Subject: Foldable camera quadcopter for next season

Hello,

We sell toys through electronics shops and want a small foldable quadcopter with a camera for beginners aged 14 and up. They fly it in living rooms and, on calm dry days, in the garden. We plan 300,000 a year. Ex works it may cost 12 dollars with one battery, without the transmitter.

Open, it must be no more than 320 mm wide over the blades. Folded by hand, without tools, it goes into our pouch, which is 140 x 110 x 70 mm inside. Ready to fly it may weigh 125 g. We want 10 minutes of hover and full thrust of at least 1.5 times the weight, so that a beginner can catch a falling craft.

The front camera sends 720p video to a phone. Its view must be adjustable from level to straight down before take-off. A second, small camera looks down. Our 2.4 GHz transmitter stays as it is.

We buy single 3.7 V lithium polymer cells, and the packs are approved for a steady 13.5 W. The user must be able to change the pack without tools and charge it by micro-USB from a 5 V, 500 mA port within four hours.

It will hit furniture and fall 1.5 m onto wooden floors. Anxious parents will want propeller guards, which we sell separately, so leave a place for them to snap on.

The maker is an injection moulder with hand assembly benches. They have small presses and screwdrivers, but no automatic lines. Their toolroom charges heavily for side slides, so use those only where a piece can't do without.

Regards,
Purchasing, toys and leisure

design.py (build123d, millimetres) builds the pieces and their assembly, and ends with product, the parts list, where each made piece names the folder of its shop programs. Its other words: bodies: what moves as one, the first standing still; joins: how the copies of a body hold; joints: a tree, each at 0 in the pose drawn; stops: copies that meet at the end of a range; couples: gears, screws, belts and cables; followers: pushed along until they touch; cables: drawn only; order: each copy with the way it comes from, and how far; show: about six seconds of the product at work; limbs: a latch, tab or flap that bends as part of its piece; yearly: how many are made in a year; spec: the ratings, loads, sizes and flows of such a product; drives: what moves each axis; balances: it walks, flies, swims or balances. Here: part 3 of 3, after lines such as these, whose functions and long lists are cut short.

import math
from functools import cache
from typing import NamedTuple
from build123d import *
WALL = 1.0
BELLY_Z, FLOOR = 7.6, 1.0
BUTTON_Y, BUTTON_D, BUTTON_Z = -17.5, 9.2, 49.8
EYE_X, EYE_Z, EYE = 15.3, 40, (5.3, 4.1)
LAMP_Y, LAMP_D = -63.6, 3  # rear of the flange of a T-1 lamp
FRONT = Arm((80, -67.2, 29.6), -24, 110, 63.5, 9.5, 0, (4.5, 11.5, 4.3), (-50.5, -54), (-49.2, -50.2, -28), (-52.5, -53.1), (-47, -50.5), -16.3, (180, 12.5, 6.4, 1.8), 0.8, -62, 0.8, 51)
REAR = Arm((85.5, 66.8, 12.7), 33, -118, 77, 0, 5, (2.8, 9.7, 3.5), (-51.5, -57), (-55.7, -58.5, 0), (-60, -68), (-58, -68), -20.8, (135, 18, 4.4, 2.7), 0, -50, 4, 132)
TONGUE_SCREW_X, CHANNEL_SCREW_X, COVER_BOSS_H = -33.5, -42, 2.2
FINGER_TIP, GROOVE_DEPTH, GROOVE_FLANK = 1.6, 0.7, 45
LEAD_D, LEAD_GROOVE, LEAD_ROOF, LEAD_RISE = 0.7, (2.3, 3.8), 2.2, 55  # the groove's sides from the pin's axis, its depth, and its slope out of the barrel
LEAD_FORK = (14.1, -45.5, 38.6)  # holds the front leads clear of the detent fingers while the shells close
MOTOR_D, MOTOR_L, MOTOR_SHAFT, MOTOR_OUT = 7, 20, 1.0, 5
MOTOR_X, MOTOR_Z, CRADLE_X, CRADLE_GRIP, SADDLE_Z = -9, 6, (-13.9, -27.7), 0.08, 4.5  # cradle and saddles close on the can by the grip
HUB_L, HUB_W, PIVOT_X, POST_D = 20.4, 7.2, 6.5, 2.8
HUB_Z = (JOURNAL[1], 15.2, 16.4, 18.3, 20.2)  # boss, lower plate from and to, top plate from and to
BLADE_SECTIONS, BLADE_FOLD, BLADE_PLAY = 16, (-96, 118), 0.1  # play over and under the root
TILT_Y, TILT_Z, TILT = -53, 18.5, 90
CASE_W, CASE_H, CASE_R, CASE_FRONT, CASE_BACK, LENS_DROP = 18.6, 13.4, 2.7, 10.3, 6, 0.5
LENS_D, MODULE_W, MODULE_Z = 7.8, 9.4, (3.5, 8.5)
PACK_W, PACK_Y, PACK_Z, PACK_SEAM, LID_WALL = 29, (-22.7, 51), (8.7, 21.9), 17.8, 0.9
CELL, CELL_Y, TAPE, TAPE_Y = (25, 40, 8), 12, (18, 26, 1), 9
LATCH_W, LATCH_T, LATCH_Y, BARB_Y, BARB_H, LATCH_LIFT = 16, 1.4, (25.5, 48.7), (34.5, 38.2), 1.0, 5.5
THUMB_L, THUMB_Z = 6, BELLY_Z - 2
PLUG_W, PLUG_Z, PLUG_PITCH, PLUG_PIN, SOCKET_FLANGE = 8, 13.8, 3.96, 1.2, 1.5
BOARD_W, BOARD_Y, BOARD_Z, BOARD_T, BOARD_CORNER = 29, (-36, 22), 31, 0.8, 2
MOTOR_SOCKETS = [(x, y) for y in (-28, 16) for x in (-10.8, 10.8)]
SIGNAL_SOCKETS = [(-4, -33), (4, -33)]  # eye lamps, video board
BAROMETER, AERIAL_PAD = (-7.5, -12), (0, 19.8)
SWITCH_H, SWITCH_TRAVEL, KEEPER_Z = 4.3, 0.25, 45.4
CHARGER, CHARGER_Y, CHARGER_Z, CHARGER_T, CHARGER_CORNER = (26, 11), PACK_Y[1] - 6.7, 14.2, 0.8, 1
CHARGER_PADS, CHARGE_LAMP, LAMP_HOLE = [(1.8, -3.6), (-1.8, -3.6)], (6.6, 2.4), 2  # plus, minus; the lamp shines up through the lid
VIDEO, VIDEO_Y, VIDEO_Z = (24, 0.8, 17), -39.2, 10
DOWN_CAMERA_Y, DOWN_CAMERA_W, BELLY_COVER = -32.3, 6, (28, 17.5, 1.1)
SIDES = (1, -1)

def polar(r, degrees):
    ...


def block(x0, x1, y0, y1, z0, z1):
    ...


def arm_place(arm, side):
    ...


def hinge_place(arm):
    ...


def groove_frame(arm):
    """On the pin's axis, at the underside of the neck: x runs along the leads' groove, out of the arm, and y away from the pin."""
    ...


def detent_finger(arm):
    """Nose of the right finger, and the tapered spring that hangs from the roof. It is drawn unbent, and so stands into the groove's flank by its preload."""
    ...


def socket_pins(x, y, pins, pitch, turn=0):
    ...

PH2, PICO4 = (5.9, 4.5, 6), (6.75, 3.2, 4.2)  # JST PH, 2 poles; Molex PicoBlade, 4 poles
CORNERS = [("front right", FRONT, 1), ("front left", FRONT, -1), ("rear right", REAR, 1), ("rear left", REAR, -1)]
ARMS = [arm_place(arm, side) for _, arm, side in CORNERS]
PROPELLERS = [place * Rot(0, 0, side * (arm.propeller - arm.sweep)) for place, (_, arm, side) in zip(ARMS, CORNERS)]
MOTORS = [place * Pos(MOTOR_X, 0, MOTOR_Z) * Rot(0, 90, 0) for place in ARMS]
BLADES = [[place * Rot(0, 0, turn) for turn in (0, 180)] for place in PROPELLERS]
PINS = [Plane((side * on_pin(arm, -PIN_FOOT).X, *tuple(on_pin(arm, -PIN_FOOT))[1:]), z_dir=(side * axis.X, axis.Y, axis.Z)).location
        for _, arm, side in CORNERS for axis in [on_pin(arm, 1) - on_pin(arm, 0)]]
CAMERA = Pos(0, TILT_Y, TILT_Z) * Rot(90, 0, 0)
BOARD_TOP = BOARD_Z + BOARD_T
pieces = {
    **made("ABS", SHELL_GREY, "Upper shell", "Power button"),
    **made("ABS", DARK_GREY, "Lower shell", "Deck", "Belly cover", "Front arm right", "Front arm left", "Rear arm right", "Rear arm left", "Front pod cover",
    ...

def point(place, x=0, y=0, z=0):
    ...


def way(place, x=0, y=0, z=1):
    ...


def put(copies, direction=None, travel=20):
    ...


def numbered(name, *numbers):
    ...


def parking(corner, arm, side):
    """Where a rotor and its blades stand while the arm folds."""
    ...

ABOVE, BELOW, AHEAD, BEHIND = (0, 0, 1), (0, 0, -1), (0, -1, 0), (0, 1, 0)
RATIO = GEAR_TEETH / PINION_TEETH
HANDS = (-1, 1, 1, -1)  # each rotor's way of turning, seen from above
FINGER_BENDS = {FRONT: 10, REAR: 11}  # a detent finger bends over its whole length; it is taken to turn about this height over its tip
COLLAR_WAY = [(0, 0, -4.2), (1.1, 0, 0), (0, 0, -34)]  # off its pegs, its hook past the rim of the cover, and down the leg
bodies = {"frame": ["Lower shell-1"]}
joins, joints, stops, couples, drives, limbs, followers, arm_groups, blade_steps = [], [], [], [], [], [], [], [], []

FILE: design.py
for k, (corner, arm, side) in enumerate(CORNERS):
    n, twin, place, up, down = k + 1, k % 2 + 1, ARMS[k], way(ARMS[k]), way(ARMS[k], z=-1)
    end, hand = corner.split()
    beam, pod, channel_lid = f"{end.title()} arm {hand}-1", f"{end.title()} pod cover-{twin}", f"{end.title()} channel cover-{twin}"
    pod_screws, hub_screws = (numbered(name, 2 * n - 1, 2 * n) for name in ("Pod screw", "Hub screw"))
    blades = numbered("Propeller blade " + ("A" if HANDS[k] > 0 else "B"), *((1, 2) if arm is FRONT else (3, 4)))
    collars = [f"Guard collar-{n // 2}"] if side < 0 else []
    pod_screws += [f"Saddle screw-{n}", *([f"Leg screw-{twin}"] if arm is FRONT else [])]
    bodies |= {f"{corner} arm": [beam, pod, channel_lid, f"Motor can-{n}", f"Channel screw-{n}", f"Bush-{n}", *pod_screws, *collars],
               f"{corner} motor": [f"Motor shaft-{n}", f"Pinion-{n}"],
               f"{corner} rotor": [f"Rotor shaft-{n}", f"Crown gear-{n}", f"Propeller hub-{n}", f"Hub clip-{n}", f"Hub plate-{n}", *hub_screws]}
    # a collar hangs by its hook, and its slots grip the pegs; the motor's can is pushed into the arm's cradle, and the cover's saddles close that round it
    joins += [[f"Bush-{n}", beam, "press"], [f"Hinge pin-{n}", "Lower shell-1", "press"], *(join for c in collars for join in ([c, beam, "snap"], [c, pod, "press"])),
              [f"Motor can-{n}", beam, "press"], [f"Pinion-{n}", f"Motor shaft-{n}", "press"], [f"Crown gear-{n}", f"Rotor shaft-{n}", "press"],
              [f"Propeller hub-{n}", f"Rotor shaft-{n}", "press"], [f"Hub clip-{n}", f"Rotor shaft-{n}", "snap"]]

    hinge, folded = hinge_place(arm), side * arm.fold
    mirrored = lambda v: [side * v[0], v[1], v[2]]
    parked = parking(corner, arm, side)
    if arm is FRONT:  # the rear arm folds first, out of the leg's way
        parked |= {**parking(f"rear {hand}", REAR, side), f"rear {hand} fold": side * REAR.fold}
    joints += [{"name": f"{corner} fold", "type": "hinge", "on": "frame", "moves": f"{corner} arm", "at": mirrored(point(hinge, z=3.5)), "axis": mirrored(way(hinge)),
                "range": sorted((0, folded)), "after": parked, "holds_by": ["Upper shell-1", beam]},
               {"name": f"{corner} rotor", "type": "hinge", "on": f"{corner} arm", "moves": f"{corner} rotor", "at": point(place, z=10), "axis": up},
               {"name": f"{corner} motor", "type": "hinge", "on": f"{corner} arm", "moves": f"{corner} motor", "at": point(MOTORS[k]), "axis": way(MOTORS[k])}]
    # the blades swing free on their posts; spinning throws them straight
    for b, (blade, spot) in enumerate(zip(blades, BLADES[k]), 1):
        bodies[f"{corner} blade {b}"] = [blade]
        joints.append({"name": f"{corner} blade {b}", "type": "hinge", "on": f"{corner} rotor", "moves": f"{corner} blade {b}", "at": point(spot, PIVOT_X, 0, HUB_Z[2] + 1),
                       "axis": up, "range": sorted(HANDS[k] * a for a in BLADE_FOLD), "holds_by": "load"})
        stops += [{"joint": f"{corner} blade {b}", "at": HANDS[k] * at, "between": [blade, f"Propeller hub-{n}"]} for at in BLADE_FOLD]
    stops += [{"joint": f"{corner} fold", "at": 0, "between": [beam, "Lower shell-1"]},
              {"joint": f"{corner} fold", "at": folded, "between": [beam, "Upper shell-1" if arm is FRONT else "Lower shell-1"]}]
    couples.append({"follows": f"{corner} motor", "drive": f"{corner} rotor", "ratio": -RATIO, "between": [f"Pinion-{n}", f"Crown gear-{n}"]})
    # 0.56 mN m an ampere over 0.13 A idle, through the gear at 87 %: 1.3 A lasting, and 2 A at the controller's limit. The rotor hovers at 6850 rpm, 2.5 mN m and 1.1 A;
    # at full throttle on 3.7 V it turns 8750 rpm with 4 mN m and lifts 45 g, and the motor turns 44700 rpm.
    drives.append({"joint": f"{corner} rotor", "by": [f"Motor can-{n}", f"Motor shaft-{n}"], "rated": 0.0029, "peak": 0.0046, "speed": 52500})

    # At either stop the detent finger is still bent 0.35: with 2.4 N in front and 2 N behind it holds the arm there up to 24 and 17 mN m,
    # against 8.6 and 4 mN m from full thrust. Between the grooves it is bent 0.66, and 45 and 32 mN m turn the arm out of one.
    (tip, finger), outward = detent_finger(arm), polar(1, arm.finger[0])
    root = tip.Z + FINGER_BENDS[arm]
    box = (finger & block(0, 40, -60, 60, 0, root)).bounding_box()
    x0, x1 = sorted((side * (box.min.X - 0.02), side * (box.max.X + 0.02)))
    limbs.append({"name": f"{corner} detent", "of": "Upper shell-1", "box": [[x0, box.min.Y - 0.02, tip.Z - 0.2], [x1, box.max.Y + 0.02, root]],
                  "at": [side * (tip.X + outward[0]), tip.Y + outward[1], root], "axis": [outward[1], -side * outward[0], 0], "range": [0, round(math.degrees((GROOVE_DEPTH + 0.1) / FINGER_BENDS[arm]), 1)]})
    followers.append({"joint": f"{corner} detent", "between": [f"{corner} detent", beam], "toward": -1})

    # the hub is pressed on while the pod is open, with an anvil under the shaft's tail
    arm_groups += [
        {"group": f"{corner} motor", "steps": [put(f"Motor can-{n}, Motor shaft-{n}"), put(f"Pinion-{n}", way(MOTORS[k]), 8)]},
        {"group": f"{corner} gear", "steps": [put(f"Rotor shaft-{n}"), put(f"Crown gear-{n}", down, 8)]},
        {"group": f"{corner} arm", "steps": [
            put(beam), put(f"Bush-{n}", down, 16), put(f"@{corner} motor", down, 14), put(f"@{corner} gear", down, 22),
            put(f"Propeller hub-{n}", up, 8), put(f"Hub clip-{n}", way(PROPELLERS[k], 0, 1, 0), 6), put(pod, down, 8),
            put(", ".join(pod_screws), down, 34), put(channel_lid, down, 8), put(f"Channel screw-{n}", down, 8),
            *({"put": [c], "path": [point(Rot(*place.orientation), *move) for move in COLLAR_WAY]} for c in collars)]}]
    blade_steps += [put(", ".join(blades), up, 8), put(f"Hub plate-{n}", up, 6), put(", ".join(hub_screws), up, 8)]

bodies |= {"camera": ["Camera front-1", "Camera back-1", "Camera module-1", "Camera lens-1", "Camera screw-1", "Camera screw-2"],
           "button": ["Power button-1", "Switch plunger-1"],
           "battery": ["Battery tray-1", "Battery lid-1", "Cell tape-1", "Battery cell-1", "Battery socket-1", "Charging board-1"]}
joins += [*([eye, "Visor-1", "glue"] for eye in numbered("Eye lamp", 1, 2)), ["Status window-1", "Upper shell-1", "press"], ["Downward camera-1", "Belly cover-1", "glue"],
          ["Camera lens-1", "Camera module-1", "glue"], ["Video board-1", "Lower shell-1", "glue"],
          ["Sensor gasket-1", "Flight board-1", "glue"], ["Sensor foam-1", "Sensor gasket-1", "glue"], ["Switch body-1", "Flight board-1", "solder"],
          ["Battery connector-1", "Flight board-1", "solder"],
          # a plug holds in its socket by the friction of its contacts and housing, and pulls out by hand
          *(join for kind, count in (("Motor", 4), ("Signal", 2)) for n in range(1, count + 1)
            for join in ([f"{kind} socket-{n}", "Flight board-1", "solder"], [f"{kind} plug-{n}", f"{kind} socket-{n}", "press"])),
          # the pack is welded ultrasonically; the lid's energy director is drawn as melted flat
          ["Battery lid-1", "Battery tray-1", "weld"], ["Cell tape-1", "Battery tray-1", "glue"], ["Battery cell-1", "Cell tape-1", "glue"]]
joints += [{"name": "camera tilt", "type": "hinge", "on": "frame", "moves": "camera", "at": [0, TILT_Y, TILT_Z], "axis": [1, 0, 0], "range": [0, TILT],
            "holds_by": ["Tilt ring-1", "Camera back-1"]},
           {"name": "power button", "type": "slide", "on": "frame", "moves": "button", "at": [0, BUTTON_Y, BUTTON_Z], "axis": [0, 0, -1], "range": [0, SWITCH_TRAVEL],
            "holds_by": ["Switch plunger-1", "Switch body-1"]},
           {"name": "battery", "type": "slide", "on": "frame", "moves": "battery", "at": [0, 10, 15], "axis": [0, 1, 0], "range": [0, 68], "comes_out": True,
            "after": {"battery catch": LATCH_LIFT}, "holds_by": ["battery catch", "Lower shell-1"]}]
stops += [{"joint": "camera tilt", "at": at, "between": ["Camera bracket-1", copy]} for at, copy in ((0, "Camera back-1"), (TILT, "Camera front-1"))]
limbs.append({"name": "battery catch", "of": "Battery tray-1", "box": [[-LATCH_W / 2 - 0.4, LATCH_Y[0], THUMB_Z - 0.2], [LATCH_W / 2 + 0.4, LATCH_Y[1] + 0.4, PACK_Z[0] + LATCH_T + 0.2]],
              "at": [0, LATCH_Y[0], PACK_Z[0] + LATCH_T / 2], "axis": [1, 0, 0], "range": [0, LATCH_LIFT]})

order = [
    *arm_groups,
    {"group": "bracket", "steps": [put("Camera bracket-1"), put("Tilt ring-1", (-1, 0, 0), 5), put("Tilt ring-2", (1, 0, 0), 5)]},
    {"group": "camera", "steps": [put("Camera front-1"), put("Camera module-1, Camera lens-1", BEHIND, 14), put("@bracket", BEHIND, 14), put("Camera back-1", BEHIND),
                                  put("Camera screw-1, Camera screw-2", BEHIND, 14)]},
    {"group": "belly", "steps": [put("Belly cover-1"), put("Downward camera-1", ABOVE, 8)]},
    {"group": "board", "steps": [put("Flight board-1"), put("Switch body-1, Switch plunger-1", ABOVE, 8),
                                 put(", ".join([*numbered("Motor socket", 1, 2, 3, 4), *numbered("Signal socket", 1, 2), "Sensor gasket-1"]), ABOVE, 8),
                                 put("Battery connector-1", BELOW, 8), put("Sensor foam-1", ABOVE, 8)]},
    {"group": "eyes", "steps": [put("Visor-1"), put("Eye lamp-1, Eye lamp-2", BEHIND, 10)]},
    {"group": "top", "steps": [put("Upper shell-1"), put("Power button-1", BELOW, 34), put("Status window-1", BELOW, 34)]},
    {"group": "battery", "steps": [put("Battery tray-1"), put("Cell tape-1", ABOVE, 12), put("Battery cell-1", ABOVE, 12), put("Battery socket-1, Charging board-1", ABOVE, 10),
                                   put("Battery lid-1", ABOVE, 10)]},
    put("Lower shell-1"), *(put(f"Hinge pin-{n}", way(place), 20) for n, place in enumerate(PINS, 1)),
    put("@camera", BELOW, 32), put("Bracket screw-1, Bracket screw-2", BELOW, 34),
    put("@belly", BELOW, 14), put("Belly screw-1, Belly screw-2", BELOW, 14),
    put("Video board-1", ABOVE, 34), put("Deck-1", ABOVE, 26), put("Deck screw-1, Deck screw-2", ABOVE, 24),
    # each arm goes down its pin a quarter folded, clear of its stop
    *({**put(f"@{corner} arm", way(place), 45), "turn": {"at": point(place), "axis": way(place), "angle": side * arm.fold / 4}}
      for (corner, arm, side), place in reversed(list(zip(CORNERS, PINS)))),
    put("@board", ABOVE, 30), put(", ".join(numbered("Board screw", 1, 2, 3, 4)), ABOVE, 16),
    put(", ".join([*numbered("Motor plug", 1, 2, 3, 4), *numbered("Signal plug", 1, 2)]), ABOVE, 14),
    put("@eyes", ABOVE, 12), put("@top", ABOVE, 30), put(", ".join(numbered("Body screw", 1, 2, 3, 4)), BELOW, 45),
    *blade_steps,
    put("@battery", BEHIND, 72),
]


def cable(d, colour, body, *through):
    """through: (point, direction) on that body, or (other body, point, direction)."""
    return {"d": d, "finish": f"{colour} plastic", "through": [[*p[:-2], list(p[-2]), list(p[-1])] if len(p) == 3 else [body, list(p[0]), list(p[1])] for p in through]}


def motor_lead(k, pole):
    """From the motor along the arm, through the groove beside the pin, and over to its plug in a loop that has 9 mm of slack for the fold."""
    corner, arm, side = CORNERS[k]
    place, apart = arm_place(arm, 1), (LEAD_D / 2 + 0.02) * pole
    groove, lane = place * groove_frame(arm), sum(LEAD_GROOVE) / 2 - apart
    inward, (x, y) = way(place, -1, 0, 0), MOTOR_SOCKETS[1 + k // 2 * 2]
    on_arm = [(point(place, MOTOR_X - MOTOR_L + 0.4, 1.8 * pole, MOTOR_Z), inward), *((point(place, at, 2.4 * pole, MOTOR_Z), inward) for at in (TONGUE_SCREW_X, CHANNEL_SCREW_X)),
              (point(place, 10 - arm.length, 0.7 + apart, arm.neck[0] + 2.2), inward), (point(groove, -3.5, lane, 1.6), way(groove, 1, 0, 0)),
              (point(groove, -0.3, lane, 1.6), way(groove, 1, 0, 0)), (point(groove, 3.1, lane, 3.7), way(groove, 1, 0, 0.9 if arm is FRONT else 2))]
    a, b, c = on_arm[-1][0]
    if arm is FRONT:
        u, v, w = LEAD_FORK
        inside = [((u, v, w + 0.8 + apart), (-1, 0, 0)), ((x - 4.5 + pole, v + 5, w + 3), (0, 1, 0.4)), ((x - 1.5 + pole, y - 4.5, BOARD_TOP + 12), (0.5, 1, 0)), ((x + pole, y, BOARD_TOP + 8.5), BELOW)]
    else:
        edge, lane = BOARD_W / 2 + 0.7, y + 0.8 + apart
        inside = [((a - 2.6, lane + 1.2, c + 5.5 + apart), (-1, -0.4, 0.7)), ((edge, lane, BOARD_Z), ABOVE), ((edge - 0.6, lane, BOARD_TOP + 7.5), (-0.2, 0, 1)),
                  (((edge - 0.9 + x - pole) / 2, (lane + y) / 2, BOARD_TOP + 11), (-1, 0, 0)), ((x - pole, y, BOARD_TOP + 8), BELOW)]
    inside.append(((*inside[-1][0][:2], BOARD_TOP + PH2[2] + 0.9), BELOW))
    flip = lambda v: (side * v[0], v[1], v[2])
    # The crown gear lies under the pinion, so an anticlockwise rotor takes a motor that turns clockwise, seen from its shaft's end: red to plus, blue to minus.
    # A clockwise rotor takes an anticlockwise motor: white to plus, black to minus
    colour = {(1, 1): "red", (1, -1): "blue", (-1, 1): "white", (-1, -1): "black"}[HANDS[k], pole if arm is FRONT else -pole]
    return cable(LEAD_D, colour, "frame", *((f"{corner} arm", flip(p), flip(v)) for p, v in on_arm), *((flip(p), flip(v)) for p, v in inside))

# Supply: one 3.7 V cell (3.0 to 4.2 V), 3.6 A at hover and 8.4 A peak, by the battery socket and the connector on the flight board.
#   The cell's own board cuts it off when empty, full, hot or shorted.
# Battery rail: four motors, each on a MOSFET (5 A lasting, 20 A in pulses) with a freewheel diode, by a PH plug and a lead pair past the arm's hinge.
#   A blocked motor would draw 7.4 to 8.4 A. The controller reads a 20 milliohm shunt under each MOSFET in every pulse, holds the mean to 2 A,
#   and cuts all four when one has stalled for 0.2 s. Also on this rail: the video board, 0.25 A, behind a high-side switch, by a four-pole plug that also
#   carries its serial line; the two eye lamps, 10 to 17 mA each, by another; the status lamp.
#   Both cameras hang on the video board by ribbons, which are drawn round at their thickness
# 3.0 V rail, 40 mA, from a regulator on the flight board: controller, inertial sensor, barometer and radio.
# The power button is an input of the controller, which sleeps on 0.1 mA while the craft is off.
# Emergency stop is a radio command that drops all four gates; pulling the battery cuts everything.
PIN_Z, SIGNAL_Z = (PLUG_Z + PACK_SEAM) / 2, BOARD_TOP + PICO4[2] + 0.9
CELL_TOP, VIDEO_TOP = PACK_Z[0] + WALL + TAPE[2] + CELL[2], VIDEO_Z + VIDEO[2]
LAMP_PINS, VIDEO_PINS = (socket_pins(x, y, 4, 1.25) for x, y in SIGNAL_SOCKETS)
POLES = list(zip(SIDES, ("red", "black")))
cables = [
    *(motor_lead(k, pole) for k in range(4) for pole in SIDES),
    *(cable(0.5, colour, "frame", ((x, LAMP_Y + 4, EYE_Z), BEHIND), ((x * 0.72, -54.5, EYE_Z + 1), (-math.copysign(0.8, x), 1, 0)), ((u, v - 4, SIGNAL_Z + 4), BEHIND), ((u, v, SIGNAL_Z), BELOW))
      for x, (u, v), colour in zip((-EYE_X - 1.27, -EYE_X + 1.27, EYE_X - 1.27, EYE_X + 1.27), LAMP_PINS, ("red", "black", "black", "red"))),
    *(cable(0.5, colour, "frame", ((u, v, SIGNAL_Z), ABOVE), ((u + 0.5, v - 2.5, SIGNAL_Z + 2.5), AHEAD), ((u + 1, v - 5, SIGNAL_Z), BELOW), ((u + 3, v - 5, VIDEO_TOP), BELOW))
      for (u, v), colour in zip(VIDEO_PINS, ("red", "black", "yellow", "white"))),
    *(cable(1.3, colour, "battery", ((side * PLUG_PITCH / 2, CELL_Y - CELL[1] / 2, PIN_Z), AHEAD), ((side * PLUG_PITCH / 2, PACK_Y[0] + 3.8, PIN_Z), AHEAD)) for side, colour in POLES),
    *(cable(0.6, colour, "battery", ((side * 4, CELL_Y - CELL[1] / 2 + 2, CELL_TOP + 0.3), BEHIND), ((side * 2.5, CELL_Y + CELL[1] / 2 + 1, CELL_TOP + 0.5), BEHIND),
            ((x, CHARGER_Y + y, CHARGER_Z + CHARGER_T), BELOW)) for (side, colour), (x, y) in zip(POLES, CHARGER_PADS)),
    cable(0.3, "orange", "frame", ("camera", point(CAMERA, 0, 1.2, MODULE_Z[0]), BEHIND), ("camera", point(CAMERA, 0, 1.2, -CASE_BACK), BEHIND),
          ((0, -44.6, 23), ABOVE), ((0, -46.5, 29.5), ABOVE), ((0, -43.4, 35), BEHIND), ((0, VIDEO_Y - 1, VIDEO_TOP + 4), BELOW), ((0, VIDEO_Y - 1, VIDEO_TOP), BELOW)),
    cable(0.3, "orange", "frame", ((0, DOWN_CAMERA_Y - 2, BELLY_Z + 3.6), ABOVE), ((0, VIDEO_Y + 1, VIDEO_Z + 7), ABOVE)),
    # quarter-wave wire aerials of the radio and the video board; their far ends lie free
    cable(0.6, "grey", "frame", ((*AERIAL_PAD, BOARD_TOP), ABOVE), ((1.5, 15, 45), AHEAD), ((5, 0, 45.5), AHEAD)),
    cable(0.6, "grey", "frame", ((-8, VIDEO_Y, VIDEO_TOP), ABOVE), ((-7, -44, 36), AHEAD), ((-3, -60, 38), AHEAD)),
]

spin = lambda turns: {f"{corner} rotor": hand * 360 * turns for (corner, _, _), hand in zip(CORNERS, HANDS)}
folds = [joint for joint in joints if joint["name"].endswith("fold")]
show = [
    {"move": {"power button": SWITCH_TRAVEL}, "seconds": 0.2}, {"move": {"power button": 0}, "light": True, "seconds": 0.2},
    {"move": {**spin(3), "camera tilt": TILT}, "seconds": 1.4, "steady": True}, {"move": {**spin(6), "camera tilt": 0}, "seconds": 1.4, "steady": True},
    {"move": {name: angle + spin(6).get(name, 0) for corner in CORNERS for name, angle in parking(*corner).items()}, "seconds": 0.7},
    *({"move": {joint["name"]: sum(joint["range"]) for joint in both}, "seconds": 1.1} for both in (folds[2:], folds[:2])),
]

product = {
    "name": "Foldable mini camera quadcopter", "yearly": 300000, "balances": True,
    "pieces": pieces, "bodies": bodies, "joins": joins, "joints": joints, "stops": stops, "couples": couples, "drives": drives,
    "limbs": limbs, "followers": followers, "cables": cables, "order": order, "show": show,
    "spec": {"grams": 98, "volts": 3.7, "watts": 13.5, "run_hours": 0.17},
}
